**Hand-over after the visit to the cabin builder**

The customer builds cleanroom inspection cabins for one large electronics manufacturer, which reopens the price every year. They need a six-axis collaborative arm that hangs from the cabin ceiling and carries a straight probe rod. Volume is 6,000 a year. It is a middle-priced product, and they want a cost that can keep falling and joints they can repair on site.

**What it must do**
- Reach 1,300 mm and carry 12.5 kg at the tool face, round the clock. Sometimes it stands outstretched with full load for as long as an inspection takes.
- Turn the first two axes at 120°/s and the other four at 180°/s, each a full turn both ways.
- Return to a point within ±0.1 mm.
- Feel contact at the tool. People work beside it, so no single electronic fault may keep it moving, and it must hold its load if power fails.
- Put the probe tip at least 440 mm out from the tool axis. The rod may bend by 1 mm at most under a 5 N sideways touch.

**What it must fit**
- Cabin beams: four M8 on a 170 mm square. The same arm also goes on their pedestals: four M8 on a 170 mm circle, with two 8 mm dowels.
- Tool face to ISO 9409-1-50-4-M6, with an eight-pole M8 socket giving 24 V, 0.5 A.
- Their cabinet: 48 V and a serial bus in one cable, 10 A slow fuse, 350 W typical, 615 W for seconds.
- At most 42 kg hanging from the ceiling, probe included.
- IP54. It hangs over open goods, so no grease or wear dust may fall.

**Our side**

We machine and assemble. We don't wind motors or cut gear teeth, and any tooling must pay for itself within a year's run.

The designer's answer:

**What the shoulder has to hold**

The worst case is the arm stretched out level. The payload gives 12.5 kg x 9.81 x 1.3 m = 159 Nm at the shoulder. I estimate another 130 Nm for the arm's own weight, so 289 Nm in all. The same sum gives about 133 Nm at the elbow and, with the tool turned outwards, about 25 Nm at the first wrist axis.

These loads differ by more than ten to one, so one joint size for all six axes is wasteful. Gear and motor weigh 4.6 kg in the large size, 2.2 kg in the elbow size and 0.8 kg in the wrist size. Six large joints would add 13.7 kg before housings and break the 42 kg limit. With two sizes, the elbow would be 2.4 kg heavier and load the shoulder with 14 Nm more. I take three sizes, with housings 150, 117 and 88 mm across: two large joints, one elbow, three wrists. All three share one inner layout, so assembly and repair are learnt once.

The links are 612.7 and 571.55 mm, and the wrist adds 119.85 mm: 1,304 mm from shoulder axis to last axis. A forked elbow would stop the forearm against the upper arm. I set the tubes side by side instead, 137 mm apart. With 100 and 85 mm tubes that leaves 44.5 mm between them.

**Gear and motor**

A planetary gear with 3 arc minutes of play would let the tool move 1.1 mm at full reach, against ±0.1 mm allowed. A strain wave gear has practically no play and leaves the middle open for wires. I buy it as a hat-type unit, 101 to 1, with a crossed roller bearing that carries the next link.

The motors are bought frameless. The large one gives 4.2 Nm, so 4.2 x 101 x 0.72 = 305 Nm at the joint. The elbow gives 141 Nm and the wrist 36 Nm. At 120 and 180°/s they turn at 2,020 and 3,030 rpm, and they are wound to stay under 44 V there.

Heat is the harder limit. In a closed, uncooled housing I trust about 16 kPa of shear in the air gap for long running. The elbow and wrist motors stay at that, but with the tool turned outwards the elbow needs about 139 of its 141 Nm. Its long hold is to be tested too, and its stack must grow if it runs too hot. The large one needs 22 kPa for its 4.2 Nm, and at 16 kPa it gives only about 220 Nm at the joint. Long holds are asked for, so the large motor's stack must grow from 30 to 42 mm: 220 x 42/30 = 308 Nm. That is only 4% above the 295 Nm of the worst pose and rests on the 16 kPa, so a long hold with this motor is to be tested. Each large joint grows by 12 mm with it, and the folded wrist then runs into more of the shoulder. How the shoulder, the tubes and the wrist's ports must lie to clear each other has to be worked out first.

The gear's cam must run true. The housing's gear pilot and front bearing seat open to opposite sides, so a centre bore lines up the two chuckings. The rear plate's pilot has 0.008 to 0.052 mm of play within its tolerances, so the rear bearing is bonded while a gauge holds the shaft on centre.

**Holding a load without power**

A spring-applied disc brake needs a coil that pulls back its whole clamping force. I separate the two jobs. A six-armed star wheel sits between two oiled bronze washers on the motor shaft, always squeezed by a disc spring. When power fails, a 3 N spring drops a pin between the arms, so the coil only has to lift the pin.

In a large joint the spring presses with 1,470 N. Two faces at a friction of 0.10 and 16.5 mm mean radius slip at 4.9 Nm. The nut sets this clutch to between 4.5 and 5.5 Nm, at least 454 Nm at the joint against 289 Nm. The slip also protects the gear from the blow. The price is movement: the motor may turn up to 60° before the pin catches, which is up to 14 mm at full reach from the shoulder alone, plus the slip. If power failed while full load sank at 120°/s, 46 J in the payload, about 30 J in the arm and 17 J in the longer motor's shaft would meet only 165 Nm of spare clutch torque and add about 32° of slip, 0.7 m at the tool. The drives brake no harder, with 330 Nm at most, so the controllers limit the sinking speed by load and reach. With full load at full reach the shoulder sinks at no more than 30°/s. A sixteenth of the 93 J is then left, about 6 J, and the load gains 3 J before the pin catches: 9 J / 165 Nm is about 3° of slip, 70 mm at the tool. The elbow's sinking speed is held to the same 70 mm. Whether this slip can still hurt anyone is to be tested, also with one drive dead; if it can, the limit goes lower. The base joint, swinging level at 120°/s, would slip as well: 93 J / 454 Nm is about 12°, or 0.27 m at the tool. It needs a speed limit of its own, still to be worked out.

**Wires that turn with the joint**

Slip rings wear, and dust must not fall on the goods. Power and bus therefore run as loose, fine-stranded wires through a tube in each joint, 13 mm in bore in the three larger joints and 7 mm in the wrists. In a large joint one full turn over 150 mm of free wire is 2,400° per metre, and in a wrist it is about 3,700°, so a flexing test must confirm the wire's life. There are no hard stops; software limits protect the wires.

Each joint has a round drive board under its cap. It reads one magnetic ring on the motor shaft and one on the output. Two controllers sit on every board, and either alone shuts the motor bridge and drops the pin. In the three larger joints an aluminium bridge leads the transistors' heat to the rear plate.

Lip seals keep gear grease from the motor and the hollow shaft. A floating PTFE ring closes the running gap at each output.

**Shells, tubes and their joints**

There are 36,000 housings a year in four kinds, at least 6,000 of each, so I die-cast them in A380. It asks for at least 1° of draft on the slides and 0.4 mm of stock on machined seats. The second wrist needs a longer port and gets its own casting. The elbow bend's hollow is rounded on the inside of its corner too, which straight slides can't form, so it is gravity cast in A356 round a sand core.

The arms are extruded 6061 tubes with turned ends bonded in over 35 mm. At the controller's limit of 330 Nm, the upper tube's bored mouth, 100 mm outside and 93 mm inside, sees about 13 MPa, against some 95 MPa that 6061-T6 bears in fatigue. Stiffness matters more: the payload bends this tube enough to lower the tool by about 0.5 mm. A one-piece cast arm would need a large tool for every length.

The links join by a spigot in a socket with radial screws, twelve M5 in the large size. Axial bolts would need an outside flange that collects dirt. A stretched rubber band covers the screws, and a key pin lets the joint close only one way. Caps are moulded in ASA and sit on foam gaskets.

The base is turned from thick tube with the pedestal pattern in its foot. A 200 mm square plate adapts it to the cabin beams, so one base serves both mountings.

**Tool end and probe**

Motor current alone is a poor sense of touch, because the gear loses 28 % of the torque. I put a three-spoke flexure in 7075 behind the tool face, with strain gauges on the spokes.

The probe rod is 16 mm aluminium bar with 444 mm free. A 5 N touch bends it by FL³/3EI = 0.66 mm, and its own weight adds 0.12 mm when it lies level. A 14 mm bar would bend 1.1 mm under the touch alone. The rod is bonded into a square holder, which is screwed to an adapter disc on the tool face.

**Assembly and service**

Each joint is built and its clutch set on the bench. The tubes get their bonded ends, and the forearm tube is coupled to the first wrist joint. The arm then goes together from the base outward, with the wires threaded through each joint as it is offered up. Three or four M3 screws open a cap for service. A joint must be zeroed again after its board is changed.

**Check against the brief**

- Reach: met, 1,304 mm.
- Payload: not surely met even for short lifts, as at full reach 305 against 289 Nm leaves little to accelerate upwards. With the wrist turned so that the tool face stands 1,351 mm out, the load is about 295 Nm and leaves still less. The arm's share is only estimated, so it must be worked out from weighed parts and the lift tested. The heat of a working cycle is to be tested. Missed for long holds at full reach, where the shoulder needs 289 Nm and can give about 220 Nm continuously. The safe holding time is to be tested. Dropping the brake pin would rest the motor but lets the tool sag.
- Life round the clock: not shown. For gears and output bearings it must be worked out from the customer's cycle, and the tubes' bonds need a fatigue test.
- Speed: the gearing and windings allow it. Missed when the shoulder lifts full load at full reach: 289 Nm x 2.09 rad/s / 0.72 = 840 W, against the cabinet's 615 W. There it stays below 90°/s. The customer must choose between this and a cabinet that gives over 840 W for seconds, with fuse and wires to suit. Missed too when full load sinks at full reach, where the slip at power failure holds the shoulder to 30°/s and slows the elbow as well. Whether that is quick enough must be asked; if not, clutch and gear must be stronger. The base joint misses its 120°/s too when it swings full load at full reach, because of its own slip. The elbow's 133 Nm at 180°/s takes 580 W before the windings' losses and the other joints' needs, so its speed with full load is to be tested. With the tool turned outwards it takes 606 W, and the losses carry it past 615 W: missed there, unless the cabinet gives more.
- Full turn both ways: the joints allow it, but two axes miss it as mounted. The upper arm meets the ceiling, and the elbow can't fold past 165°, because the wrist meets the shoulder. The wrists turn fully only in poses where the probe clears the arm. Whether shoulder and elbow may stop short is a question to the customer. Either way, the controllers stop every axis 100 mm before arm or probe meets the arm or the ceiling, which leaves room for a hand. The elbow therefore folds to 155° at most: there the wrist's axis is 260 mm from the shoulder's, and the housings between them take up to 160 mm. Turned the other way, the probe can meet the shoulder first, so that stop depends on how the wrists stand. These stops are to be tested.
- Repeatability ±0.1 mm: to be tested.
- Holding without power: met by calculation, with the drop and slip named above and only within the controllers' limit on sinking speed. Whether the slip can hurt anyone is to be tested, and so is the pin's blow on the star wheel.
- Single fault: provided for by two controllers on each board; to be tested.
- Contact sensing: to be tested, also with the full payload, which weighs 123 N.
- Probe: met, with the tip 491 mm from the tool axis and 0.66 mm of bending under the touch.
- Mountings, tool face and socket: met, with 24 V and 0.6 A at the tool. The adapter's screw heads pass the rod holder with only 0.2 mm to spare, so the holder must be centred before it is tightened.
- Supply: 350 W at 48 V is 7.3 A, inside the 10 A fuse. The typical power is to be tested.
- Mass: by estimate 37.4 kg with plate and probe, about 39 kg with the longer motors. That is only 3 kg under the limit, so the first arm must be weighed.
- IP54 and freedom from grease and dust: to be tested.
- Repair on site: to be tested. Boards are reached under the caps, but to change a board or take off a whole joint, wires must be drawn out of their plugs.
- Price: not costed. Whether the dies and moulds pay for themselves within a year must be worked out before they are ordered.

Before boards are ordered, the encoder chips' pins, track spacing and least field must be checked against their data sheet.

**Not yet fit to hang beside people**

The model below still lacks the longer motors, without which long holds would overheat the shoulder. The limits on sinking and swinging speed and the stops before contact are settings of the controllers, still to be set and tested. All three hold up the arm's release, as people work beside it.

design.py (build123d, millimetres) builds the pieces and their assembly, and ends with product, the parts list, where each made piece names the folder of its shop programs. Its other words: bodies: what moves as one, the first standing still; joins: how the copies of a body hold; joints: a tree, each at 0 in the pose drawn; stops: copies that meet at the end of a range; couples: gears, screws, belts and cables; springs: their two ends; order: each copy with the way it comes from, and how far; show: about six seconds of the product at work; stands: false if it is held, hung or bolted down; mounted: what a wall, door or bench holds; yearly: how many are made in a year; spec: the ratings, loads, sizes and flows of such a product; drives: what moves each axis; tools: tool points with their payload; harnesses: wires and cables with their ends, holds and runs, cut to length; tolerances: datums, sizes and fits that matter, by piece. Part 1 of 3:

FILE: design.py
"""Six-axis collaborative arm, 1300 mm reach, hanging from the ceiling plate of a cleanroom cabin, with a probe rod."""
from dataclasses import dataclass, replace
from functools import cache
from math import asin, cos, hypot, pi, radians, sin, tan

from build123d import *


# ---------------------------------------------------------------- axes
MOUNT_Z = 795.7  # mounting face above the underside of the elbow
SHOULDER_DROP = 180.7  # mounting face to axis 2
UPPER_ARM = 612.7  # axis 2 to axis 3
FOREARM = 571.55  # axis 3 to axis 4
UPPER_OFFSET = 176  # axis 1 to the upper tube
ELBOW_OFFSET = 137  # upper tube back to the forearm tube
SIDE_OFFSET = 174.15  # axis 1 sideways to axis 5
WRIST_1_OFFSET = SIDE_OFFSET - UPPER_OFFSET + ELBOW_OFFSET  # forearm tube to axis 5
WRIST_2_OFFSET = 119.85  # axis 4 to axis 6
TOOL_OFFSET = 116.55  # axis 5 to the tool face
POSE = (-5, 25, -58, -45, -72, 206)

# ---------------------------------------------------------------- fits and standard sizes
PLAY = 0.06  # on the diameter of a spigot or a bonded seat
PRESS = 0.04  # on the diameter of a pressed seat
BEARING_FIT = 0.012  # on the diameter of a ball bearing's tight seat
CENTRED = 0.008  # play on the diameter of the seats that centre the motor shaft in its gear; the housing is joined warm
RETAINED = 0.025  # on the diameter of a seat for retaining compound
DOWEL_FIT = 0.02  # a reamed hole under its dowel
SLOT_PLAY, SLOT_FLOAT = 0.03, 0.6  # a dowel beside a pilot lies in a radial slot, so much wider and longer than itself
SQUEEZED = 0.8  # share of a rubber seal's height that is left when it is fitted
LEAD = 0.5  # lead-in chamfer
BREAK = 0.3  # chamfer on edges that a hand meets
STOCK = 0.4  # machining stock on die castings
DRAFT = 1.5  # on the slides of the housings
PITCH = {2.5: 0.45, 3: 0.5, 4: 0.7, 5: 0.8, 6: 1, 8: 1.25}
CLEAR = {2.5: 2.9, 3: 3.4, 4: 4.5, 5: 5.5, 6: 6.6, 8: 8.5}
CAP_HEAD = {2.5: (4.5, 2), 3: (5.5, 2.5), 4: (7, 3), 5: (8.5, 4), 6: (10, 5), 8: (13, 6)}  # ISO 4762: head, key
SUNK_HEAD = 2.24  # ISO 10642: head over thread diameter
UP = (Align.CENTER, Align.CENTER, Align.MIN)
DOWN = (Align.CENTER, Align.CENTER, Align.MAX)


# ---------------------------------------------------------------- couplings: a spigot in a socket, radial screws under a band
@dataclass(frozen=True)
class Coupling:
    name: str
    d: float  # outside of the socket
    bore: float
    band: float  # width of the band, and length of the spigot
    screw: float
    screw_l: float
    screws: int
    ring: float  # wall of the spigot

    @property
    def seat(self):
        return self.d - 2 * BAND_SEAT


LARGE_COUPLING = Coupling("Large", d=148, bore=138, band=14, screw=5, screw_l=12, screws=12, ring=9)
ELBOW_COUPLING = Coupling("Elbow", d=115, bore=106, band=11, screw=4, screw_l=10, screws=10, ring=7)
WRIST_COUPLING = Coupling("Wrist", d=87, bore=79, band=8, screw=3, screw_l=8, screws=8, ring=5.5)
BAND_SEAT, BAND_T = 1, 2.4
BAND_GRIP, BAND_SPREAD = 0.9, 0.3  # stretched on and squeezed between shoulder and collar, the band is drawn as moulded, so far into seat and flanks
SCREW_SINK = 0.1  # heads lie this far under the band
KEY_D, KEY_L, KEY_AT, KEY_OUT = 3, 6, 3, 2.5  # the pin that lets a coupling close one way only
KEY_SLOT_W, KEY_SLOT_L = 3.2, 5
COLLAR, RUN_GAP = 1.5, 0.5  # bright rim of the output flange, and its gap to the housing


# ---------------------------------------------------------------- joint modules
# A module's origin is where its axis meets that of its side port: z points to the cap, x out of the port.
@dataclass(frozen=True)
class Shafting:  # what sits on the motor shaft
    name: str
    bore: float
    journal: float
    bearing: float  # outside of the two ball bearings
    seal: float
    nose_seal: tuple  # in the output flange: outside, width
    seat: float  # of the wave generator and of the brake, and the thread of the brake nut
    brake_nut: float  # across flats
    key: tuple  # DIN 6885, under the wave generator: width, length, depth in the shaft
    rotor_seat: float
    groove: float  # DIN 471
    circlip: tuple  # DIN 471: thickness, back, lug
    ring_seat: float
    ring: float  # outside of the encoder rings
    tracks: tuple  # their magnets: width of a pole, distance from the master track in to the nonius track
    pin_r: float  # axis to the brake pin
    star_root: float  # width of the star wheel's arms at its hub, and radius of their blends
    tube: float  # cable tube
    tube_bore: float
    nut: tuple  # on the cable tube: thread, pitch, across flats
    steady: float  # outside of the ball bearing that carries the tube's free end

    flats = property(lambda sh: sh.ring_seat + 0.2)  # they drive the friction washers
    reader = property(lambda sh: POLE_PAIRS * sh.tracks[0] / pi - sh.tracks[1] / 2)  # axis to the middle of a reader chip


ARM_SHAFTING = Shafting("Arm", bore=20, journal=30, bearing=42, seal=37, nose_seal=(35, 4), seat=28, brake_nut=34, key=(3, 10, 1.8), rotor_seat=33, groove=26.6,
                        circlip=(1.5, 3.2, 4.7), ring_seat=26, ring=35, tracks=(1.5, 3.6), pin_r=30, star_root=8, tube=19, tube_bore=13, nut=(17, 1, 22), steady=23)
WRIST_SHAFTING = Shafting("Wrist", bore=13, journal=20, bearing=32, seal=26, nose_seal=(24, 3), seat=18, brake_nut=24, key=(2, 6, 1.2), rotor_seat=23, groove=17,
                          circlip=(1.2, 2.4, 3.9), ring_seat=16.6, ring=29, tracks=(1.28, 3.6), pin_r=23, star_root=6, tube=12, tube_bore=7, nut=(10, 0.75, 14), steady=15)


@dataclass(frozen=True)
class Gear:  # hat-type strain wave set on a crossed roller bearing, 200 and 202 teeth
    size: int
    d: float
    length: float
    circle: float  # screws into the housing
    ring: float  # circular spline
    ring_w: float
    ring_circle: float  # screws of the output flange
    teeth_d: float
    brim: float
    screw: float
    screws: int
    screw_l: float
    out_screw_l: float
    o_rings: tuple  # bores of those in the faces of circular spline and brim
    grams: float


@dataclass(frozen=True)
class Motor:  # frameless, stacked and wound to order: under 44 V at the joint's top speed
    d: float
    stack: float
    gap_d: float
    coils: float  # end windings
    slots: int
    poles: int
    torque: float
    amps: float
    grams: float


@dataclass(frozen=True)
class Bridge:  # carries the heat of the motor's transistors from the drive board to the rear plate
    lands: tuple  # axis to the row of low and to the row of high transistors
    land_w: float
    length: float
    toe: float  # axis to the outer edge of its foot


@dataclass(frozen=True)
class Size:
    name: str
    d: float
    out: float  # origin to the neighbour's end face
    port: float  # origin to the face of the side port
    top: float  # origin to the crown of the cap
    rim: float  # height of the slanted rim over the port
    slant: float
    corner: float  # round edge of the cap
    wall: float  # at the web
    web: float
    flange: float  # plate of the output flange
    post_r: float  # circle of the cap screws
    posts: int
    mid_post: float
    top_post: float
    grommet: float  # its bore, a seventh under the bundle that it grips
    plate: float  # rear plate and drive board
    lead_angle: float  # where the motor leads come up
    brake_angle: float
    spring: float  # thickness of the brake's disc spring
    cone: float  # its free rise
    plugs: tuple  # x, y and turn of the board's sockets toward axis, port, motor and brake
    pegs: tuple  # which of these has pegs, and their holes
    coupling: Coupling
    shaft: Shafting
    gear: Gear
    motor: Motor
    bridge: Bridge = None

    # Heights along the axis, from the output up.
    end = property(lambda s: COLLAR + RUN_GAP - s.out)
    gear_face = property(lambda s: s.flange - s.out)
    shaft_end = property(lambda s: s.gear_face - s.shaft.nose_seal[1] + RUN_GAP)
    cam = property(lambda s: s.gear_face + CAM_GAP)
    cam_top = property(lambda s: s.cam + s.gear.ring_w + CAM_HUB)
    gear_seat = property(lambda s: s.gear_face + s.gear.length)
    web_top = property(lambda s: s.gear_seat + s.web)
    front_bearing = property(lambda s: s.web_top - BEARING_W)
    spring_seat = property(lambda s: s.front_bearing - PRELOAD_H)
    seal_seat = property(lambda s: s.spring_seat - SEAL_W)
    stator = property(lambda s: s.web_top + s.motor.coils + 1)
    stator_top = property(lambda s: s.stator + s.motor.stack)
    plate_seat = property(lambda s: s.stator_top + s.motor.coils + 2 * PILOT_H)
    deck = property(lambda s: s.plate_seat + PLATE_T)
    rear_bearing = property(lambda s: s.deck - PLATE_LIP - BEARING_W)
    spacer = property(lambda s: s.rear_bearing + BEARING_W)
    motor_ring = property(lambda s: s.deck + RING_AT)
    shaft_top = property(lambda s: s.motor_ring + RING_H - RING_LIP)
    steady = property(lambda s: s.shaft_top - RUN_GAP - STEADY_W)
    board = property(lambda s: s.deck + LOW_POST)
    output_ring = property(lambda s: s.board + BOARD_T + READ_GAP)
    nut = property(lambda s: s.output_ring + RING_H)
    cover = property(lambda s: s.board + BOARD_T + s.mid_post)
    cap_seat = property(lambda s: s.cover + COVER_T + s.top_post)
    rim_mid = property(lambda s: s.rim - s.d / 2 * tan(radians(s.slant)))


NANO_FIT_PEGS, MEGA_FIT_PEGS = (1.7, 2.54, 12.5), (3, 3.03, 11.4)  # holes for a socket's two pegs: diameter, way out from its middle, pitch
LARGE = Size("Large", d=150, out=81.5, port=UPPER_OFFSET - 81.5, top=88, rim=77, slant=14, corner=15, wall=5.5, web=6, flange=9,
             post_r=62, posts=4, mid_post=25, top_post=7, grommet=3.2, plate=136, lead_angle=15, brake_angle=180, spring=1.2, cone=0.85,
             plugs=((0, -40, 0), (42, -13, 90), (45, 11, -90), (-36, -18, 0)), pegs=((2, *MEGA_FIT_PEGS),), coupling=LARGE_COUPLING, shaft=ARM_SHAFTING,
             bridge=Bridge(lands=(27.5, 55.5), land_w=10, length=28, toe=60.5),
             gear=Gear(32, d=142, length=42, circle=132, ring=110, ring_w=14, ring_circle=100, teeth_d=81, brim=4, screw=5, screws=12,
                       screw_l=35, out_screw_l=30, o_rings=(86, 120), grams=2940),
             motor=Motor(d=100, stack=30, gap_d=64, coils=6, slots=24, poles=20, torque=4.2, amps=17, grams=1630))
ELBOW = Size("Elbow", d=117, out=63, port=72, top=68, rim=59, slant=20, corner=13, wall=4.5, web=5, flange=7,
             post_r=48, posts=4, mid_post=12, top_post=6, grommet=2.4, plate=106, lead_angle=11, brake_angle=180, spring=1, cone=0.75,
             plugs=((0, -32, 0), (33, -10, 90), (34, 9, 90), (-36, -17, 0)), pegs=(), coupling=ELBOW_COUPLING, shaft=ARM_SHAFTING,
             bridge=Bridge(lands=(24.5, 36.5), land_w=7, length=20, toe=49),
             gear=Gear(25, d=110, length=34, circle=102, ring=85, ring_w=10, ring_circle=77, teeth_d=63, brim=3, screw=4, screws=12,
                       screw_l=30, out_screw_l=25, o_rings=(67, 93), grams=1310),
             motor=Motor(d=85, stack=22, gap_d=60, coils=4.5, slots=24, poles=20, torque=1.95, amps=12, grams=870))
WRIST = Size("Wrist", d=88, out=59, port=WRIST_2_OFFSET - 59, top=54.5, rim=45.5, slant=19, corner=11, wall=4.2, web=4.5, flange=6,
             post_r=35, posts=3, mid_post=ELBOW.mid_post, top_post=6, grommet=2.2, plate=78, lead_angle=30, brake_angle=240, spring=0.7, cone=0.65,
             plugs=((-13, 17, 130), (23, -10, 0), (21.5, 6.5, 90), (3, -28, 90)), pegs=((1, *NANO_FIT_PEGS),), coupling=WRIST_COUPLING, shaft=WRIST_SHAFTING,
             gear=Gear(17, d=80, length=26.5, circle=74, ring=60, ring_w=6.5, ring_circle=54, teeth_d=43, brim=3, screw=3, screws=9,
                       screw_l=25, out_screw_l=20, o_rings=(46, 66), grams=570),
             motor=Motor(d=55, stack=14, gap_d=38, coils=4, slots=18, poles=16, torque=0.5, amps=3.5, grams=230))
LONG_WRIST = replace(WRIST, port=WRIST_1_OFFSET - WRIST.out)  # wrist 2 has a longer port

RATIO, EFFICIENCY = 101, 0.72
BLEND = 0.11  # width of the blend between barrel and port, in diameters
BEARING_W, PRELOAD_H, SEAL_W, HUB_WALL, SEAL_LIP, LIP_GRIP = 7, 1.5, 4, 3, 1.5, 0.15
SLEEVE_WALL, STATOR_RIM, RIB_W, LEAD_NOTCH = 3, 2.5, 6, 12
PLATE_T, PILOT_H, PLATE_LIP = 4, 2, 1
SLIDE_W, SLIDE_T, SLIDE_STEP, SLIDE_FLOAT = 5, 2.5, 1.2, 0.2  # PTFE ring that floats in the housing's mouth and slides on the output flange
OUTPUT_CORD = 1.5  # the O-ring behind it stands still: it seals there, holds the ring and shrinks it onto the flange, past its play
FACE_CORD, STEADY_W, POLE_PAIRS = 1, 4, 32  # O-rings in the gear's faces, bearing of the cable tube, encoder rings
DATUM_GAP = 1.6  # shaft to the centre bore, which lines up the housing's two sides
POST_M, POST_AF, POST_STUD, LONG_STUD, POST_TAP = 3, 5.5, 6, 8, 8
LOW_POST, NUT_H = 15, 4
BOARD_T, BOARD_HOLE, COVER_T, COVER_ARM = 1.6, 3.2, 1, 7
CAM_GAP, TUBE_STEP, CAM_HUB, HAT_WALL, GEAR_TAP, AIR_GAP, MAGNET_OUT = 2, 0.4, 2, 0.6, 10, 0.6, 1
BRAKE_AT, FRICTION_T, FRICTION_W, STAR_T, STAR_ARMS, STAR_TIP_W = 0.5, 1, 5, 2, 6, 3
SPACER_T, SPACER_W, SPACER_PLAY = PLATE_LIP + BRAKE_AT, 2.5, 0.1  # through this ring the brake's nut clamps the rear bearing on the shaft
CONE_FITTED = 0.4  # rise of the disc springs, at which they press with 1470, 690 or 285 N, by size
BRAKE_NUT_H, BRAKE_PITCH, BRAKE_THREAD_AT = 3, 1, 4  # the nut that sets this force
RING_AT, RING_H, RING_LIP, READ_GAP = 9.5, 4.25, 1.75, 1.25  # encoder rings, and their distance from the board: 0.3 of air over the readers
BRIDGE_H, BRIDGE_HEEL, BRIDGE_ARCH, FILLER_T = 8, 34, 4.5, 2.5  # heat bridge, its arch over the star wheel, and the gap filler on it
BRIDGE_SCREWS, BRIDGE_PITCH = 45, 8  # axis to its two screws, and their spacing
PIN_D, PIN_LIFT, PIN_STROKE, PIN_PLAY, GUIDE_H, GUIDE_D = 4, 4, 3, 0.05, 7.5, 11  # brake pin, drawn lifted, and its guide over the star wheel
COIL_D, COIL_TOP, POLE_AT, PLUNGER_D, STEM_D, PIN_SPRING_L, KNOB_D, KNOB_CLEAR = 14, 29, 21, 5, 2, 6, 6, 3  # its solenoid
COIL_OHMS = 60  # its winding
FOOT_X, FOOT_Y, FOOT_W, FOOT_T, FOOT_M, FOOT_SCREW_L = 6.5, 9, 7, 1, 3, 12
FOOT_HOLES = (FOOT_X, FOOT_Y), (FOOT_X, -FOOT_Y)
TIE_HOLE, TIE_IN, TIE_ANGLE = 3.4, 3.5, -10  # in the rear plate's edge, for the tie of the wires that leave by the port
GROMMET_HOLE = 9
CAP_WALL, CAP_DRAFT, CAP_CROWN, BEAD_H, BEAD_OUT, GASKET_GAP, GASKET_T = 2.2, 1.5, 2, 3, 1.2, 1.35, 2
WELL_D, WELL_FLOOR = 7, 2.5  # wells of the cap screws
CAP_RIB, CAP_PANEL = (180, 3.5, 47, 0.7), (152, 16, 36, 0.4)  # on the skirt of a wrist's cap: angle, width, top and relief
WELL_SEAL_D, WELL_SEAL_T = 6, 0.5

# ---------------------------------------------------------------- base and ceiling plate
BASE_D, BASE_FOOT = 190, 21
BASE_BORE, END_COVER_H, PIN_SLOT = 130, 12, 13
BASE_H = SHOULDER_DROP - LARGE.out
BASE_CIRCLE, BASE_M, BASE_BOLT_L, BASE_PIN, BASE_PIN_L = 170, 8, 35, 8, 16
NOTCH_AT, NOTCH_R, NOTCH_ANGLE = 86, 8.5, 40
INLET_D, INLET_Z, INLET_FLAT, INLET_SPOT, INLET_L = 20, 32, 84, 38, 12  # M20 x 1.5 for the M23 connector, on the far side, with room for a 25 mm socket
INLET_SEAL_D, INLET_SEAL_T = 25, 1.5
CLIP_BORE, FORE_CLIP_BORE, CLIP_W, CLIP_H, CLIP_ANGLE = 3.4, 2.4, 10, 5, 215  # cable clips in the base and on both sides of the elbow
PLATE_W, PLATE_H, PLATE_HOLES = 200, 30, 170
PLATE_EDGE = 0.5  # chamfer all round

# ---------------------------------------------------------------- tubes and elbow bend
UPPER_D, UPPER_WALL, FORE_D, FORE_WALL = 100, 4, 85, 3.5
LAP, LAP_WALL, BOND_LINE = 35, 3.5, 0.05  # the ends are bonded into the tubes with epoxy
CLOCK_AT, CLOCK_OUT, CLOCK_WALL = 5, 1.2, 7  # a pin clocks each end in its tube
KEYWAY_W, KEYWAY_H, KEYWAY_L, KEYWAY_R = KEY_D + SLOT_PLAY, 1.8, 7, 1.1  # its notch in the tube's mouth, which the epoxy fills
SHOULDER_FLARE, ELBOW_FLARE, BEND_FLARE, WRIST_FLARE = (8, 32), (2, 9), (9, 22), (COLLAR, COLLAR)  # rim and whole height
BEND_REACH, BEND_WALL, BEND_FLAT, BEND_STOCK = 76, 5.5, 8, 1
BEND_RISE = ELBOW_OFFSET - ELBOW.out
STRAP_W, STRAP_T, STRAP_AT = 50, 7, (135, 430)

# ---------------------------------------------------------------- tool unit; its face is ISO 9409-1-50-4-M6
TOOL_L = TOOL_OFFSET - WRIST.out
FACE_D, FACE_H, FACE_CIRCLE, FACE_M, FACE_RECESS, FACE_RECESS_H, FACE_PIN, FACE_TAP = 63, 6.5, 50, 6, 31.5, 6, 6, 12
SENSOR_AT, SENSOR_T, SENSOR_D, SENSOR_HUB, SENSOR_RING, SPOKE_W, SENSOR_PILOT = 20, 8, 78, 32, 62, 8, 12
SENSOR_CIRCLE, HUB_CIRCLE, TOOL_POST_CIRCLE, TOOL_POST_ANGLE, TOOL_BOARD_D = 71, 22, 69, 15, 77
SENSOR_PIN, SENSOR_PIN_L, SENSOR_SEAT, SENSOR_PIN_ANGLES, HUB_PIN_CIRCLE, RIM_PIN_CIRCLE = 4, 10, 5.5, (60, 180), 24, 70  # dowels that clock hub and rim
ORING_AT, ORING_BORE, ORING_CORD = 12, 60, 2
GAUGE_R, GAUGE_W, GAUGE_T, GAUGE_HOLE, SADDLE_AT, SADDLE_L = 24, 3, 0.3, 10, 18, 8  # foil with the strain gauges
TOOL_PLUGS = (4, -28, 90), (-9, 0, -90), (12, 0, 90)  # sockets toward axis, tool socket and gauges
TOOL_TIE, TIE_PITCH = (3, -8), 6  # two holes in the tool board for the tie of the axis' wires
TOOL_BOARD_AT = SENSOR_AT + SENSOR_T + WRIST.top_post
SOCKET_AT, SOCKET_FLAT, SOCKET_FLAT_W, SOCKET_M, SOCKET_L = 41, 42, 12, 8, 4  # M8 x 0.5, eight poles
SOCKET_SEAL_D, SOCKET_SEAL_T = 10, 0.5

# ---------------------------------------------------------------- probe
ADAPTER_D, ADAPTER_H, ADAPTER_PILOT = 84, 16, 4
HOLDER_W, HOLDER_L, HOLDER_SCREWS, HOLDER_SINK, HOLDER_TAP = 25, 94, 16, 5, 13
ROD_D, ROD_L = 16, 470
ROD_IN, ROD_SCREW = 26, 4


# ================================================================ sketches and patterns
def half_section(*corners):
    """Half of a turned piece, from (radius, z) corners; a third number is the corner's chamfer."""
    points = []
    for before, (r, z, *cut), after in zip(corners[-1:] + corners[:-1], corners, corners[1:] + corners[:1]):
        for other in (before, after) if cut else ():
            run = hypot(other[0] - r, other[1] - z)
            points.append((r + (other[0] - r) * cut[0] / run, z + (other[1] - z) * cut[0] / run))
        points += [] if cut else [(r, z)]
    with BuildSketch(Plane.XZ) as section:
        Polygon(*points, align=None)
    return section.sketch


def ring_section(bore, d, z0, z1, edge=0.0):
    cut = (edge,) if edge else ()
    return half_section((bore / 2, z0, *cut), (d / 2, z0, *cut), (d / 2, z1, *cut), (bore / 2, z1, *cut))


def lean(height, angle=DRAFT):
    return height * tan(radians(angle))


def around(radius, count, z=0.0, start=0.0):
    return [Rot(0, 0, start + 360 * k / count) * Pos(radius, 0, z) for k in range(count)]


def post_places(s, z):
    return around(s.post_r, s.posts, z, 180 / s.posts)


def radial_places(c):
    """Heads of a coupling's screws. The socket's end face is z = 0, and the socket lies below it."""
    return [p * Rot(0, 90, 0) for p in around(c.seat / 2 - SCREW_SINK, c.screws, -c.band / 2, 180 / c.screws)]


def key_place(c):
    return Pos(c.bore / 2 + KEY_OUT, 0, -KEY_AT) * Rot(0, 90, 0)


def sensor_pins(circle, z):
    return [Rot(0, 0, angle) * Pos(circle / 2, 0, z) for angle in SENSOR_PIN_ANGLES]


def gear_pins(g, z):
    """Two dowels between the screws of the output flange, as thick as these."""
    return around(g.ring_circle / 2, g.screws, z, 180 / g.screws)[::g.screws // 2][:2]


def dowel_slot(d):
    """Radial, so that the pilot alone centres and the dowel only clocks."""
    with BuildSketch() as slot:
        SlotOverall(d + SLOT_FLOAT, d + SLOT_PLAY)
    return slot.sketch


def port_place(s):
    return Pos(s.port, 0, 0) * Rot(0, 90, 0)


def rim_plane(s, lift=0.0):
    return Plane((0, 0, s.rim_mid), x_dir=(cos(radians(s.slant)), 0, sin(radians(s.slant))),
                 z_dir=(-sin(radians(s.slant)), 0, cos(radians(s.slant)))).offset(lift)


def spigot_corners(c):
    return (c.bore / 2 - c.ring, -c.band, LEAD), ((c.bore - PLAY) / 2, -c.band, LEAD), ((c.bore - PLAY) / 2, 0)


@cache
def socket_cuts(c):
    """What is machined away at a socket: bore, band seat, key slot and countersunk holes."""
    with BuildPart() as cuts:
        revolve(half_section((0, -c.band - 1), (c.bore / 2, -c.band - 1), (c.bore / 2, 0, LEAD), (c.seat / 2, 0), (c.seat / 2, -c.band),
                             (c.d / 2 + 1, -c.band), (c.d / 2 + 1, 2), (0, 2)), Axis.Z)
        with Locations((c.bore / 2, 0, 0)):
            Box(c.d - c.bore, KEY_SLOT_W, 2 * KEY_SLOT_L)
        with Locations(*radial_places(c)):
            Cylinder(CLEAR[c.screw] / 2, c.screw_l, align=DOWN)
            with Locations((0, 0, 2 * SCREW_SINK)):
                Cone(0, SUNK_HEAD * c.screw / 2 + 2 * SCREW_SINK, SUNK_HEAD * c.screw / 2 + 2 * SCREW_SINK, align=DOWN)
    return cuts.part


@cache
def spigot_holes(c):
    """The tapped holes of a spigot, and the blind seat of its key pin."""
    with BuildPart() as holes:
        with Locations(*radial_places(c)):
            Cylinder(c.screw / 2, c.screw_l + 2, align=DOWN)
        with Locations(key_place(c)):
            Cylinder((KEY_D - DOWEL_FIT) / 2, KEY_L, align=DOWN)
    return holes.part


# ================================================================ housings
def blend_ring(s, t):
    """A ring of the blend, from the port's cylinder (t = 0) to just under the barrel's skin (t = 1)."""
    barrel, port, points = s.d / 2, s.coupling.d / 2, []
    for k in range(48):
        a = radians(7.5 * k + 180)
        side, up = sin(a), cos(a)
        crotch = (barrel ** 2 - (port * side) ** 2) ** 0.5
        wide = BLEND * s.d * side ** 2
        along = min(s.port - s.coupling.band - barrel - 0.5, 6) * up ** 2 + wide
        across = (s.rim - port - 0.5 if up > 0 else min(-s.end - port - 1, 6)) * up ** 2 + wide
        angle = asin(port * side / barrel)
        way = Vector(side * cos(angle), up).normalized() * across
        foot = Vector((barrel - 0.2) * cos(angle + way.X / barrel), (barrel - 0.2) * sin(angle + way.X / barrel), port * up + way.Y)
        start, knee = Vector(crotch + along, port * side, port * up), Vector(crotch, port * side, port * up)
        points.append(start * (1 - t) ** 2 + knee * 2 * t * (1 - t) + foot * t * t)
    return points


def closed_spline(points):
    return Wire([Edge.make_spline(points, periodic=True, parameters=list(range(len(points) + 1)))])


@cache
def housing_skin(s, past=STOCK):
    """The solid outside of a housing: barrel, port and the blend between them."""
    rings = [blend_ring(s, t) for t in (0, 0.25, 0.5, 0.75, 1)]
    mouth = closed_spline([Vector(s.port + past, p.Y, p.Z) for p in rings[0]])
    root = closed_spline([Vector(-s.d / 4, p.Y / 2, p.Z / 2) for p in rings[0]])
    wires = [closed_spline(ring) for ring in rings]
    skins = Shell.make_loft([mouth, wires[0]], ruled=True), Shell.make_loft(wires), Shell.make_loft([wires[-1], root], ruled=True)
    with BuildPart() as skin:
        with Locations((0, 0, s.end - past)):
            Cylinder(s.d / 2, s.out + s.top, rotation=(0, 0, 180), align=UP)
        add(Solid(Shell([Face(mouth), *(face for shell in skins for face in shell.faces()), Face(root)])))
        split(bisect_by=rim_plane(s, past), keep=Keep.BOTTOM)
    return skin.part


@cache
def housing_cores(s, past=2):
    """The three slides of the die: motor side, gear side and port."""
    m, g, sh = s.motor, s.gear, s.shaft
    inner, high, seat = s.d / 2 - s.wall, s.rim + past, s.plate_seat + STOCK
    sleeve, hub_end = m.d / 2 + SLEEVE_WALL, s.seal_seat - SEAL_LIP
    room = half_section((0, s.web_top), (inner, s.web_top), (inner + lean(high - s.web_top, 1.2), high), (0, high))
    with BuildPart() as motor_side:
        revolve(room, Axis.Z)
        bore, rest = m.d / 2 - STOCK, s.stator + STOCK
        with BuildPart(mode=Mode.SUBTRACT):
            revolve(half_section((m.d / 2 - STATOR_RIM + 0.7, s.web_top), (sleeve + lean(seat - s.web_top), s.web_top), (sleeve, seat), (bore, seat),
                                 (bore - lean(seat - rest), rest), (m.d / 2 - STATOR_RIM + 1, rest)), Axis.Z)  # sleeve of the stator
            with BuildSketch(Plane.XY.offset(s.stator_top)):
                with Locations(Rot(0, 0, s.lead_angle) * Pos(m.d / 2, 0)):
                    Rectangle(4 * SLEEVE_WALL, LEAD_NOTCH)
            extrude(amount=seat - s.stator_top + 1, taper=-3, mode=Mode.SUBTRACT)  # way out for the motor leads
            with BuildSketch(Plane.XY.offset(s.web_top)):
                with Locations(*around(m.d / 2 + 1, s.posts, 0, 180 / s.posts)):
                    Rectangle((s.d - m.d) / 2, RIB_W + 2 * lean(seat - s.web_top, 1), align=(Align.MIN, Align.CENTER))
            extrude(amount=seat - s.web_top, taper=1)  # ribs that carry the posts
            with BuildSketch(Plane.XY.offset(s.web_top)):
                gap = g.circle / 2 - sleeve
                tied = gap if gap < 1.5 * g.screw else 0  # a boss close to the sleeve runs into it, and leaves no thin blade in the die
                with Locations(*around(g.circle / 2 + g.screw - tied / 2, g.screws)):
                    SlotCenterToCenter(2 * g.screw + tied, 2 * g.screw + 0.5)
            extrude(amount=2 * g.screw + 1 - s.web, taper=3)  # bosses of the gear screws
        revolve(half_section((0, hub_end), (sh.journal / 2 + 1, hub_end), (sh.journal / 2 + 1.2, s.seal_seat + STOCK),
                             (sh.seal / 2 - STOCK - 0.3, s.seal_seat + STOCK), (sh.seal / 2 - STOCK, s.spring_seat + STOCK),
                             (sh.bearing / 2 - 2 * STOCK, s.spring_seat + STOCK), (sh.bearing / 2 - STOCK, s.web_top), (0, s.web_top)), Axis.Z)
    with BuildPart() as gear_side:
        floor, hub = s.gear_seat - STOCK, sh.bearing / 2 + HUB_WALL
        revolve(half_section((0, s.end - past), (g.d / 2 - STOCK + lean(floor - s.end + past), s.end - past), (g.d / 2 - STOCK, floor),
                             (g.teeth_d / 2 + 8, floor), (g.teeth_d / 2 + 7, floor + 1), (hub + 0.6, floor + 1, 1), (hub, hub_end, 1), (0, hub_end)), Axis.Z)
    with BuildPart() as port_side:
        mouth = s.coupling.bore / 2 - STOCK
        with Locations(Rot(0, 90, 0)):
            Cone(mouth - lean(s.port, 1), mouth + lean(past, 1), s.port + past, align=UP)
        revolve(room, Axis.Z, mode=Mode.SUBTRACT)
        with Locations((0, 0, s.web_top)):
            Cylinder(s.d / 2 - 0.5, s.out, rotation=(0, 0, 180), align=DOWN, mode=Mode.SUBTRACT)  # the gear's cup stays closed
    return motor_side.part, gear_side.part, port_side.part


@cache
def housing_casting(s):
    with BuildPart() as casting:
        add(housing_skin(s))
        for core in housing_cores(s):
            add(core, mode=Mode.SUBTRACT)
    return casting.part


@cache
def make_housing(s):
    m, g, sh = s.motor, s.gear, s.shaft
    with BuildPart() as housing:
        add(housing_casting(s))
        split(bisect_by=rim_plane(s), keep=Keep.BOTTOM)
        mouth, hub = g.d / 2 + SLIDE_STEP, g.teeth_d / 2 + 4
        revolve(half_section((hub, s.end - 1), (s.d / 2 + 0.2, s.end - 1), (s.d / 2 + 0.2, s.end), (mouth, s.end, 0.3), (mouth, s.end + SLIDE_W),
                             (g.d / 2, s.end + SLIDE_W), (g.d / 2, s.gear_seat), (hub, s.gear_seat)), Axis.Z, mode=Mode.SUBTRACT)  # seats of slide ring and gear
        datum, under, seat = sh.journal / 2 + DATUM_GAP, s.seal_seat - SEAL_LIP - 1, (sh.bearing + CENTRED) / 2
        revolve(half_section((0, under), (datum, under), (datum, s.seal_seat), (sh.seal / 2, s.seal_seat), (sh.seal / 2, s.spring_seat), (seat, s.spring_seat),
                             (seat, s.web_top - LEAD), (seat + 2 * LEAD, s.web_top + LEAD), (seat + 2 * LEAD, s.stator),
                             (m.d / 2, s.stator), (m.d / 2, s.plate_seat, LEAD), (s.plate / 2 + 0.6, s.plate_seat),
                             (s.plate / 2 + 0.6, s.plate_seat + 1), (0, s.plate_seat + 1)), Axis.Z, mode=Mode.SUBTRACT)  # seal, bearing, stator, rear plate
        with Locations(*around(g.circle / 2, g.screws, s.gear_seat)):
            Cylinder(g.screw / 2, 2 * g.screw + 2, align=UP, mode=Mode.SUBTRACT)
        with Locations(*post_places(s, s.plate_seat)):
            Cylinder(POST_M / 2, POST_TAP, align=DOWN, mode=Mode.SUBTRACT)
        add(port_place(s) * socket_cuts(s.coupling), mode=Mode.SUBTRACT)
    return housing.part


# ================================================================ caps
def cap_section(s, wall=0.0):
    """Half of the cap's outside, or with a wall of its room: drafted side, round edge, low crown."""
    foot, top = s.rim - lean(s.d, s.slant) - 4, s.top - wall
    r = s.d / 2 - 0.2 - wall
    edge = (r - lean(top - foot, CAP_DRAFT), top - CAP_CROWN)
    with BuildSketch(Plane.XZ) as section:
        with BuildLine():
            Polyline((r / 2, top), (0, top), (0, foot), (r, foot), edge)
            TangentArc((r / 2, top), edge, tangent=(1, 0))
        make_face()
        fillet(section.vertices().sort_by_distance(edge)[0], s.corner - wall)
    return section.sketch


def cap_relief(s, angle, wide, top, high):
    """A raised strip of the skirt, from the bead up."""
    with BuildPart() as relief:
        revolve(cap_section(s, -high), Axis.Z)
        with BuildSketch(Plane.XY.offset(top)):
            with PolarLocations(s.d / 2, 1, angle):
                Rectangle(s.corner, wide)
        extrude(amount=-top, taper=-CAP_DRAFT, mode=Mode.INTERSECT)
    return relief.part


@cache
def cap_forms(s):
    """The cap as a full body, and the room in it."""
    floor, rise = s.cap_seat + WELL_FLOOR, s.top - s.cap_seat
    with BuildPart() as full:
        revolve(cap_section(s), Axis.Z)
        if s == WRIST:
            add([cap_relief(s, *CAP_RIB), cap_relief(s, *CAP_PANEL)])
        split(bisect_by=rim_plane(s, GASKET_GAP + 1))
        for lift, out in ((GASKET_GAP, BEAD_OUT), (GASKET_GAP + BEAD_H - 1, BEAD_OUT - 0.04), (GASKET_GAP + BEAD_H, BEAD_OUT - 0.8), (GASKET_GAP + BEAD_H + 1.5, -5)):
            with BuildSketch(Plane(Pos(0, 0, lift / cos(radians(s.slant))) * rim_plane(s).location)):
                Ellipse((s.d / 2 + out) / cos(radians(s.slant)), s.d / 2 + out)
        loft(ruled=True)  # bead round the rim
        with Locations(*post_places(s, floor)):
            Cone(WELL_D / 2, WELL_D / 2 + lean(rise, 4), rise, align=UP, mode=Mode.SUBTRACT)
            Cylinder(CLEAR[POST_M] / 2, WELL_FLOOR, align=DOWN, mode=Mode.SUBTRACT)
    with BuildPart() as room:
        revolve(cap_section(s, CAP_WALL), Axis.Z)
        with BuildSketch(Plane.XY.offset(s.cap_seat)):
            boss, ribbed = WELL_D + 1.5 * CAP_WALL, s.d / 2 - s.post_r > 10
            with Locations(*around(s.post_r + s.corner / 2, s.posts, 0, 180 / s.posts)):
                SlotCenterToCenter(s.corner, 0.6 * CAP_WALL if ribbed else boss)
            if ribbed:
                with Locations(*post_places(s, 0)):
                    Circle(boss / 2)
        extrude(amount=rise, taper=-3, mode=Mode.SUBTRACT)  # bosses, joined to the side wall
    return full.part, room.part


@cache
def make_cap(s):
    full, room = cap_forms(s)
    with BuildPart() as cap:
        add(full)
        add(room, mode=Mode.SUBTRACT)
    return cap.part


@cache
def make_gasket(s):
    with BuildPart() as gasket:
        with BuildSketch():
            for r, mode in ((s.d / 2 + 0.4, Mode.ADD), (s.d / 2 - 2.8, Mode.SUBTRACT)):
                Ellipse(r / cos(radians(s.slant)), r, mode=mode)
        extrude(amount=GASKET_T)
    return gasket.part


@cache
def make_band(c):
    with BuildPart() as band:
        revolve(ring_section(c.seat - 2 * BAND_GRIP, c.seat + 2 * (BAND_T - BAND_GRIP), -c.band - BAND_SPREAD, BAND_SPREAD), Axis.Z)
    return band.part


# ================================================================ base
def notch_outline():
    """A bolt recess of the base, seen along the axis: a vee with a round root, open toward +x."""
    a, reach = radians(NOTCH_ANGLE), 30
    root = (NOTCH_AT - NOTCH_R * sin(a), NOTCH_R * cos(a))
    return (root[0] + reach * cos(a), root[1] + reach * sin(a)), root


INLET = Rot(0, 0, 90) * Pos(INLET_FLAT, 0, INLET_Z) * Rot(0, 90, 0)
INLET_SEAT = INLET * Pos(0, 0, SQUEEZED * INLET_SEAL_T)
CLIP = Rot(0, 0, CLIP_ANGLE) * Pos(BASE_BORE / 2 - CLIP_H, 0, INLET_Z)


@cache
def make_base():
    c, (tip, root) = LARGE_COUPLING, notch_outline()
    with BuildPart() as base:
        revolve(half_section((BASE_BORE / 2, 0, 1), (BASE_D / 2, 0, 1), (BASE_D / 2, BASE_FOOT), (c.d / 2 + 0.5, BASE_H - c.band), (c.seat / 2, BASE_H - c.band),
                             (c.seat / 2, BASE_H), (BASE_BORE / 2, BASE_H)), Axis.Z)
        with BuildSketch(Plane.XY.offset(BASE_FOOT)):
            with PolarLocations(0, 4, 45):
                Polygon((root[0], -root[1]), (tip[0], -tip[1]), tip, root, align=None)
            with PolarLocations(NOTCH_AT, 4, 45):
                Circle(NOTCH_R)
        extrude(amount=BASE_H, mode=Mode.SUBTRACT)
        with PolarLocations(BASE_CIRCLE / 2, 4, 45):
            Hole(CLEAR[BASE_M] / 2)
        with BuildSketch():
            with Locations((BASE_CIRCLE / 2, 0)):
                Circle((BASE_PIN + 0.03) / 2)
            with Locations((-BASE_CIRCLE / 2, 0)):
                SlotOverall(PIN_SLOT, BASE_PIN + 0.03)
        extrude(amount=BASE_PIN_L / 2, mode=Mode.SUBTRACT)  # hole and slot for the dowels
        with Locations(INLET):
            Cylinder(INLET_SPOT / 2, BASE_FOOT, align=UP, mode=Mode.SUBTRACT)
            Cylinder(INLET_D / 2, INLET_FLAT / 2, align=DOWN, mode=Mode.SUBTRACT)
        add(Pos(0, 0, BASE_H) * socket_cuts(c), mode=Mode.SUBTRACT)
    return base.part


@cache
def make_ceiling_plate():
    with BuildPart() as plate:
        Box(PLATE_W, PLATE_W, PLATE_H, align=DOWN)
        chamfer(plate.edges().filter_by(Axis.Z), PLATE_EDGE)
        chamfer(plate.edges().filter_by(Plane.XY), PLATE_EDGE)
        with PolarLocations(BASE_CIRCLE / 2, 4, 45):
            Hole(BASE_M / 2)
        with PolarLocations(BASE_CIRCLE / 2, 2):
            Hole((BASE_PIN - DOWEL_FIT) / 2, BASE_PIN_L / 2 + 2)
        with GridLocations(PLATE_HOLES, PLATE_HOLES, 2, 2):
            CounterBoreHole(9 / 2, 15 / 2, 9)  # M8 into the cabin's beams
        back, *_, front = plate.edges().filter_by(GeomType.CIRCLE).group_by(Axis.Z)
        chamfer(back + front, BREAK)  # mouths of all holes
    return plate.part


# ================================================================ tubes and elbow bend
def tube_seat(d, wall):
    return d - 2 * wall + 1


def clock_place(d, wall, flare, angle=0):
    return Rot(0, 0, angle) * Pos(tube_seat(d, wall) / 2 + CLOCK_OUT, 0, flare[1] + CLOCK_AT) * Rot(0, 90, 0)


UPPER_TUBE_L = UPPER_ARM - LARGE.port - SHOULDER_FLARE[1] - ELBOW.port - ELBOW_FLARE[1]
FORE_TUBE_L = FOREARM - BEND_REACH - BEND_FLARE[1] - WRIST.port - WRIST_FLARE[1]
SHOULDER_END, ELBOW_END = (UPPER_D, UPPER_WALL, SHOULDER_FLARE), (UPPER_D, UPPER_WALL, ELBOW_FLARE)
BEND_END, WRIST_END = (FORE_D, FORE_WALL, BEND_FLARE), (FORE_D, FORE_WALL, WRIST_FLARE, 180)
UPPER_BORE, SPIGOT_BORE = UPPER_D - 2 * UPPER_WALL, ELBOW_COUPLING.bore - 2 * ELBOW_COUPLING.ring
UPPER_CLIP = Rot(0, 0, -90) * Pos(UPPER_BORE / 2 - CLIP_H, 0, ELBOW_FLARE[1] + LAP + CLIP_W)
FORE_CLIP = Pos(SPIGOT_BORE / 2 - CLIP_H, 0, 1 - CLIP_W / 2)


@cache
def make_tube(d, wall, length):
    with BuildPart() as tube:
        bore, seat, deep = d / 2 - wall, tube_seat(d, wall) / 2, LAP + 1
        revolve(half_section((seat, 0, LEAD), (d / 2, 0), (d / 2, length), (seat, length, LEAD), (seat, length - deep), (bore, length - deep), (bore, deep), (seat, deep)), Axis.Z)
        with BuildSketch(Plane.XY, Plane.XY.offset(length - KEYWAY_L)):
            RectangleRounded(seat + KEYWAY_H, KEYWAY_W, KEYWAY_R, align=(Align.MIN, Align.CENTER))
        extrude(amount=KEYWAY_L, mode=Mode.SUBTRACT)
    return tube.part


@cache
def make_tube_end(c, d, wall, flare, angle=0):
    """A tube's end: spigot, flared rim and the sleeve that goes into the tube. angle: from its key pin to the tube's notch."""
    (rim, high), seat = flare, tube_seat(d, wall) / 2
    inside, bore, mouth, land = c.bore / 2 - c.ring, seat - CLOCK_WALL, seat - LAP_WALL, high + 2 * CLOCK_AT
    outside = [(c.d / 2, rim), (d / 2 + 2, high - 3), (d / 2, high)] if high > rim else [(c.d / 2, high, LEAD)]
    hollow = [(bore, high - 3), (inside, rim - 6)] if high > rim else [(bore, high), (inside, 0)]
    with BuildPart() as end:
        revolve(half_section(*spigot_corners(c), (c.d / 2, 0), *outside, (seat - BOND_LINE, high), (seat - BOND_LINE, high + LAP, 1), (mouth, high + LAP, 1),
                             (mouth, land + mouth - bore), (bore, land), *hollow), Axis.Z)
        add(spigot_holes(c), mode=Mode.SUBTRACT)
        with Locations(clock_place(d, wall, flare, angle)):
            Hole((KEY_D - DOWEL_FIT) / 2, KEY_L)
    return end.part


def make_upper_tube():
    return make_tube(UPPER_D, UPPER_WALL, UPPER_TUBE_L)


def make_forearm_tube():
    return make_tube(FORE_D, FORE_WALL, FORE_TUBE_L)


def make_shoulder_tube_end():
    return make_tube_end(LARGE_COUPLING, *SHOULDER_END)


def make_elbow_tube_end():
    return make_tube_end(ELBOW_COUPLING, *ELBOW_END)


def make_bend_tube_end():
    return make_tube_end(ELBOW_COUPLING, *BEND_END)


def make_wrist_tube_end():
    return make_tube_end(WRIST_COUPLING, *WRIST_END)


BEND_SOCKETS = Pos(0, 0, BEND_RISE), Pos(BEND_REACH, 0, 0) * Rot(0, 90, 0)


def bend_body(wall, past):
    """The elbow bend's outside, or with a wall its room: round sections that fan out from the crotch, flattened over the back."""
    c = ELBOW_COUPLING
    x, z, r = BEND_REACH - c.band, BEND_RISE - c.band, c.d / 2
    with BuildPart() as body:
        for a in (radians(k) for k in range(0, 91, 10)):
            flat = BEND_FLAT / 2 * sin(2 * a) ** 2
            arm = x * cos(a) ** 2 + z * sin(a) ** 2 - flat
            with BuildSketch(Plane((x - arm * cos(a), 0, z - arm * sin(a)), x_dir=(cos(a), 0, sin(a)), z_dir=(sin(a), 0, -cos(a)))):
                Circle(r - flat - wall)
        loft()
        for face in body.faces().filter_by(GeomType.PLANE):
            extrude(face, c.band + past)
    return body.part


@cache
def make_elbow_bend():
    with BuildPart() as bend:
        add(bend_body(0, BEND_STOCK))
        add(bend_body(BEND_WALL, 2 * BEND_STOCK), mode=Mode.SUBTRACT)
        for place in BEND_SOCKETS:
            add(place * socket_cuts(ELBOW_COUPLING), mode=Mode.SUBTRACT)
    return bend.part


@cache
def make_strap():
    with BuildPart() as strap:
        revolve(ring_section(FORE_D, FORE_D + 2 * STRAP_T, 0, STRAP_W), Axis.Z)
        fillet(strap.edges().filter_by(GeomType.CIRCLE).group_by(SortBy.RADIUS)[-1], 2)
    return strap.part


# ================================================================ tool unit and probe; z = 0 is the tool face, and z points to the joint
SOCKET = Pos(-SOCKET_FLAT, 0, SOCKET_AT) * Rot(0, -90, 0)
SOCKET_SEAT = SOCKET * Pos(0, 0, SQUEEZED * SOCKET_SEAL_T)
ROD_AXIS = -ADAPTER_H - HOLDER_W / 2
SET_SCREW = Pos(HOLDER_L / 2 - ROD_IN / 2, -HOLDER_W / 2, ROD_AXIS) * Rot(90, 0, 0)


@cache
def make_tool_body():
    c = WRIST_COUPLING
    with BuildPart() as body:
        revolve(half_section((FACE_D / 2 + 0.2, FACE_H, LEAD), (c.d / 2, FACE_H, 3), (c.d / 2, TOOL_L), ((SENSOR_D + PLAY) / 2, TOOL_L),
                             ((SENSOR_D + PLAY) / 2, SENSOR_AT), (FACE_D / 2 + 0.2, SENSOR_AT, 1)), Axis.Z)
        with Locations(*around(SENSOR_CIRCLE / 2, 6, SENSOR_AT, 30)):
            Cylinder(3 / 2, 8, align=DOWN, mode=Mode.SUBTRACT)
        with Locations(*sensor_pins(RIM_PIN_CIRCLE, SENSOR_AT)):
            Hole((SENSOR_PIN - DOWEL_FIT) / 2, SENSOR_SEAT)
        with Locations(SOCKET):
            Box(SOCKET_FLAT_W, c.d, 5, align=UP, mode=Mode.SUBTRACT)
            Cylinder(SOCKET_M / 2, 6, align=DOWN, mode=Mode.SUBTRACT)
        add(Pos(0, 0, TOOL_L) * socket_cuts(c), mode=Mode.SUBTRACT)
    return body.part


@cache
def make_tool_flange():
    groove, wide, pilot = FACE_D / 2 + 0.2 - SQUEEZED * ORING_CORD, 0.7 * ORING_CORD, (SENSOR_PILOT - PLAY) / 2
    with BuildPart() as flange:
        revolve(half_section((0, FACE_RECESS_H), (FACE_RECESS / 2, FACE_RECESS_H), (FACE_RECESS / 2, 0, LEAD), (FACE_D / 2, 0, LEAD),
                             (FACE_D / 2, ORING_AT - wide), (groove, ORING_AT - wide), (groove, ORING_AT + wide), (FACE_D / 2, ORING_AT + wide),
                             (FACE_D / 2, SENSOR_AT - 1, LEAD), (SENSOR_HUB / 2, SENSOR_AT - 1), (SENSOR_HUB / 2, SENSOR_AT),
                             (pilot, SENSOR_AT), (pilot, SENSOR_AT + 3, LEAD), (0, SENSOR_AT + 3)), Axis.Z)
        with PolarLocations(FACE_CIRCLE / 2, 4, 45):
            Cylinder(FACE_M / 2, FACE_TAP, align=UP, mode=Mode.SUBTRACT)
        with Locations((-FACE_CIRCLE / 2, 0)):
            Cylinder((FACE_PIN + 0.02) / 2, FACE_PIN, align=UP, mode=Mode.SUBTRACT)
        with Locations(*around(HUB_CIRCLE / 2, 6, SENSOR_AT, 30)):
            Cylinder(4 / 2, 9.5, align=DOWN, mode=Mode.SUBTRACT)
        with Locations(*sensor_pins(HUB_PIN_CIRCLE, SENSOR_AT)):
            Hole((SENSOR_PIN - DOWEL_FIT) / 2, SENSOR_SEAT)
    return flange.part

@cache
def make_probe_adapter():
    with BuildPart() as adapter:
        pilot = (FACE_RECESS - PLAY) / 2
        revolve(half_section((0, -ADAPTER_H), (ADAPTER_D / 2, -ADAPTER_H, 1.5), (ADAPTER_D / 2, 0, 1.5), (pilot, 0), (pilot, ADAPTER_PILOT, LEAD), (0, ADAPTER_PILOT)), Axis.Z)
        with Locations(Plane.XY.offset(-ADAPTER_H).rotated((180, 0, 0))):
            with PolarLocations(FACE_CIRCLE / 2, 4, 45):
                CounterBoreHole(CLEAR[FACE_M] / 2, 11 / 2, ADAPTER_H / 2)
        with Locations(*around(HOLDER_SCREWS / 2, 2, ADAPTER_PILOT)):
            CounterBoreHole(CLEAR[5] / 2, 10 / 2, ADAPTER_PILOT + HOLDER_SINK)
        with Locations((-FACE_CIRCLE / 2, 0)):
            Cylinder((FACE_PIN - DOWEL_FIT) / 2, FACE_PIN + 1, align=DOWN, mode=Mode.SUBTRACT)
    return adapter.part


@cache
def make_rod_holder():
    with BuildPart() as holder:
        with Locations((0, 0, ROD_AXIS)):
            Box(HOLDER_L, HOLDER_W, HOLDER_W)
        fillet(holder.edges().filter_by(Axis.X), 2)
        with Locations(Pos(HOLDER_L / 2, 0, ROD_AXIS) * Rot(0, 90, 0)):
            Hole((ROD_D + PLAY) / 2, ROD_IN + 1)
        with Locations(*around(HOLDER_SCREWS / 2, 2, -ADAPTER_H)):
            Hole(5 / 2, HOLDER_TAP)
        with Locations(SET_SCREW):
            Hole(ROD_SCREW / 2, HOLDER_W / 2)
    return holder.part


@cache
def make_probe_rod():
    with BuildPart() as rod:
        revolve(half_section((0, 0), (ROD_D / 2, 0, LEAD), (ROD_D / 2, ROD_L, 2), (0, ROD_L)), Axis.Z)
    return rod.part


@cache
def make_sensor_flexure():
    with BuildPart() as flexure:
        revolve(ring_section(SENSOR_PILOT, SENSOR_D, 0, SENSOR_T, LEAD), Axis.Z)
        with BuildSketch() as windows:
            Circle(SENSOR_RING / 2)
            Circle(SENSOR_HUB / 2, mode=Mode.SUBTRACT)
            with PolarLocations(SENSOR_RING / 2, 3):
                Rectangle(SENSOR_RING, SPOKE_W, mode=Mode.SUBTRACT)
            fillet(windows.vertices(), 3.5)
        extrude(amount=SENSOR_T, mode=Mode.SUBTRACT)
        with PolarLocations(SENSOR_CIRCLE / 2, 6, 30):
            Hole(CLEAR[3] / 2)
        with PolarLocations(TOOL_POST_CIRCLE / 2, 3, TOOL_POST_ANGLE):
            Hole(POST_M / 2)
        with PolarLocations(HUB_CIRCLE / 2, 6, 30):
            Hole(CLEAR[4] / 2)
        with BuildSketch():
            with Locations(*sensor_pins(HUB_PIN_CIRCLE, 0), *sensor_pins(RIM_PIN_CIRCLE, 0)):
                add(dowel_slot(SENSOR_PIN))
        extrude(amount=SENSOR_T, mode=Mode.SUBTRACT)
    return flexure.part


@cache
def make_gauge_foil():
    """A ring of tracks with a saddle on each spoke. The gauges lie at the spoke's root, two on each flank: one pair reads its bending along the axis, one round it."""
    with BuildPart() as foil:
        revolve(ring_section(2 * GAUGE_R - GAUGE_W, 2 * GAUGE_R + GAUGE_W, SENSOR_T, SENSOR_T + GAUGE_T), Axis.Z)
        with PolarLocations(SADDLE_AT + SADDLE_L / 2, 3):
            Box(SADDLE_L, SPOKE_W + 2 * GAUGE_T, SENSOR_T + GAUGE_T, align=UP)
            Box(SADDLE_L, SPOKE_W, SENSOR_T, align=UP, mode=Mode.SUBTRACT)
    return foil.part


@cache
def make_tool_board():
    with BuildPart() as board:
        Cylinder(TOOL_BOARD_D / 2, BOARD_T, align=UP)
        with PolarLocations(TOOL_POST_CIRCLE / 2, 3, TOOL_POST_ANGLE):
            Hole(BOARD_HOLE / 2)
        with Locations((GAUGE_R, 0)):
            Hole(GAUGE_HOLE / 2)
        with Locations(TOOL_TIE), GridLocations(TIE_PITCH, 0, 2, 1):
            Hole(TIE_HOLE / 2)
        (x, y, _), (d, out, pitch) = TOOL_PLUGS[0], NANO_FIT_PEGS
        with Locations((x, y + out)), GridLocations(pitch, 0, 2, 1):
            Hole(d / 2)
    return board.part


# ================================================================ inside a module, all of it
def flange_d(s):
    return s.gear.d + 2 * (SLIDE_STEP - SLIDE_FLOAT - SLIDE_T)


def cam_key_place(s):
    """The floor of the shaft's keyway; z points outward, x along the shaft."""
    return Pos(s.shaft.seat / 2 - s.shaft.key[2], 0, (s.cam + s.cam_top) / 2) * Rot(0, 90, 0)


def tie_place(s):
    return Rot(0, 0, TIE_ANGLE) * Pos(s.plate / 2 - TIE_IN, 0, s.deck)


def brake_stack(s):
    """Heights of the lower washer, star wheel, upper washer, spring and nut."""
    heights = [s.deck + BRAKE_AT]
    for step in (FRICTION_T, STAR_T, FRICTION_T, s.spring + CONE_FITTED):
        heights.append(heights[-1] + step)
    return heights


def solenoid_place(s):
    return Rot(0, 0, s.brake_angle) * Pos(s.shaft.pin_r, 0, s.deck)


def bridge_place(s):
    """On the rear plate, in line with the board's motor socket."""
    return Pos(0, s.plugs[2][1], s.deck)


def bridge_holes(z=0.0):
    return [Pos(BRIDGE_SCREWS, side * BRIDGE_PITCH / 2, z) for side in (-1, 1)]


@cache
def make_output_flange(s):
    c, g = s.coupling, s.gear
    rim, bore, (seal, deep) = (flange_d(s) - PLAY) / 2, s.shaft.tube / 2 - TUBE_STEP, s.shaft.nose_seal
    with BuildPart() as flange:
        revolve(half_section((bore, 0), (c.bore / 2 - c.ring, 0), *spigot_corners(c), (c.d / 2 + 0.3, 0, BREAK), (c.d / 2 + 0.3, COLLAR, BREAK), (rim, COLLAR),
                             (rim, s.flange + PILOT_H, 1), ((g.ring + PLAY) / 2, s.flange + PILOT_H, LEAD), ((g.ring + PLAY) / 2, s.flange), (seal / 2, s.flange, LEAD),
                             (seal / 2, s.flange - deep), (bore, s.flange - deep, 0.2)), Axis.Z)
        with PolarLocations(g.ring_circle / 2, g.screws):
            Hole(CLEAR[g.screw] / 2)
        with BuildSketch(Plane.XY.offset(s.flange)):
            with Locations(*gear_pins(g, 0)):
                add(dowel_slot(g.screw))
        extrude(amount=-g.screw - RUN_GAP, mode=Mode.SUBTRACT)
        add(spigot_holes(c), mode=Mode.SUBTRACT)
    return flange.part


@cache
def make_cable_tube(s):
    r, bore, foot, top = s.shaft.tube / 2, s.shaft.tube_bore / 2, s.shaft_end - RUN_GAP, s.nut + NUT_H
    seat, thread, journal = r - TUBE_STEP - RETAINED / 2, s.shaft.nut[0] / 2, (s.shaft.nut[0] + BEARING_FIT) / 2
    with BuildPart() as tube:
        revolve(half_section((bore, -s.out, 1), (seat, -s.out, 0.3), (seat, foot), (r, foot), (r, s.steady), (journal, s.steady), (journal, s.steady + STEADY_W),
                             (thread, s.steady + STEADY_W + 1), (thread, top, LEAD), (bore, top, LEAD)), Axis.Z)
    return tube.part


@cache
def make_slide_ring(s):
    bore, root, low, high = flange_d(s) / 2, s.gear.d / 2, SLIDE_W / 2 - 0.7 * OUTPUT_CORD, SLIDE_W / 2 + 0.7 * OUTPUT_CORD
    r = bore + SLIDE_T
    with BuildPart() as ring:
        revolve(half_section((bore, 0, LEAD), (r, 0), (r, low), (root, low), (root, high), (r, high), (r, SLIDE_W), (bore, SLIDE_W)), Axis.Z)
    return ring.part


@cache
def make_motor_shaft(s):
    sh, top, clip = s.shaft, s.motor_ring, s.shaft.circlip[0]
    nose, cam, journal, seat = (sh.seat - RETAINED) / 2, (sh.seat + BEARING_FIT) / 2, (sh.journal + BEARING_FIT) / 2, (sh.rotor_seat - PLAY) / 2
    root, brake, ring, steady = sh.groove / 2, sh.seat / 2, (sh.ring_seat - RETAINED) / 2, (sh.steady + BEARING_FIT) / 2
    with BuildPart() as shaft:
        revolve(half_section((sh.bore / 2, s.shaft_end, 0.3), (nose, s.shaft_end, LEAD), (nose, s.cam - clip - 0.1), (root, s.cam - clip - 0.1), (root, s.cam), (cam, s.cam),
                             (cam, s.cam_top), (journal, s.cam_top, 0.3), (journal, s.web_top),
                             (seat, s.web_top), (seat, s.web_top + 1), (seat + 1, s.web_top + 1), (seat + 1, s.stator - MAGNET_OUT), (seat, s.stator - MAGNET_OUT),
                             (seat, s.rear_bearing, 0.3), (journal, s.rear_bearing), (journal, s.deck, 0.3), (brake, s.deck), (brake, top, 0.3),
                             (ring, top), (ring, s.shaft_top, 0.2), (steady, s.shaft_top, 0.3), (steady, s.steady - 1), (sh.bore / 2, s.steady - 1)), Axis.Z)
        with Locations((0, 0, s.deck)), GridLocations(sh.flats + 4, 0, 2, 1):
            Box(4, sh.journal, RING_AT, align=UP, mode=Mode.SUBTRACT)
        with BuildSketch(Plane(cam_key_place(s))):
            SlotOverall(sh.key[1], sh.key[0])
        extrude(amount=sh.key[0], mode=Mode.SUBTRACT)
    return shaft.part


@cache
def make_rear_plate(s):
    seat, pilot, low = (s.shaft.bearing + RETAINED) / 2, (s.motor.d - CENTRED) / 2, s.plate_seat - PILOT_H
    with BuildPart() as plate:
        revolve(half_section((seat, s.rear_bearing, LEAD), (seat + HUB_WALL - 0.5, s.rear_bearing, LEAD), (seat + HUB_WALL - 0.5, low), (pilot, low, LEAD),
                             (pilot, s.plate_seat), (s.plate / 2, s.plate_seat), (s.plate / 2, s.deck, LEAD), (seat - 2, s.deck),
                             (seat - 2, s.deck - PLATE_LIP), (seat, s.deck - PLATE_LIP)), Axis.Z)
        with Locations(*post_places(s, s.deck)):
            Hole(CLEAR[POST_M] / 2)
        with Locations(tie_place(s)):
            Hole(TIE_HOLE / 2)
        with Locations(solenoid_place(s)), Locations(*FOOT_HOLES):
            Hole(FOOT_M / 2)
        if s.bridge:
            with Locations(bridge_place(s)), Locations(*bridge_holes()):
                Hole(FOOT_M / 2)
    return plate.part
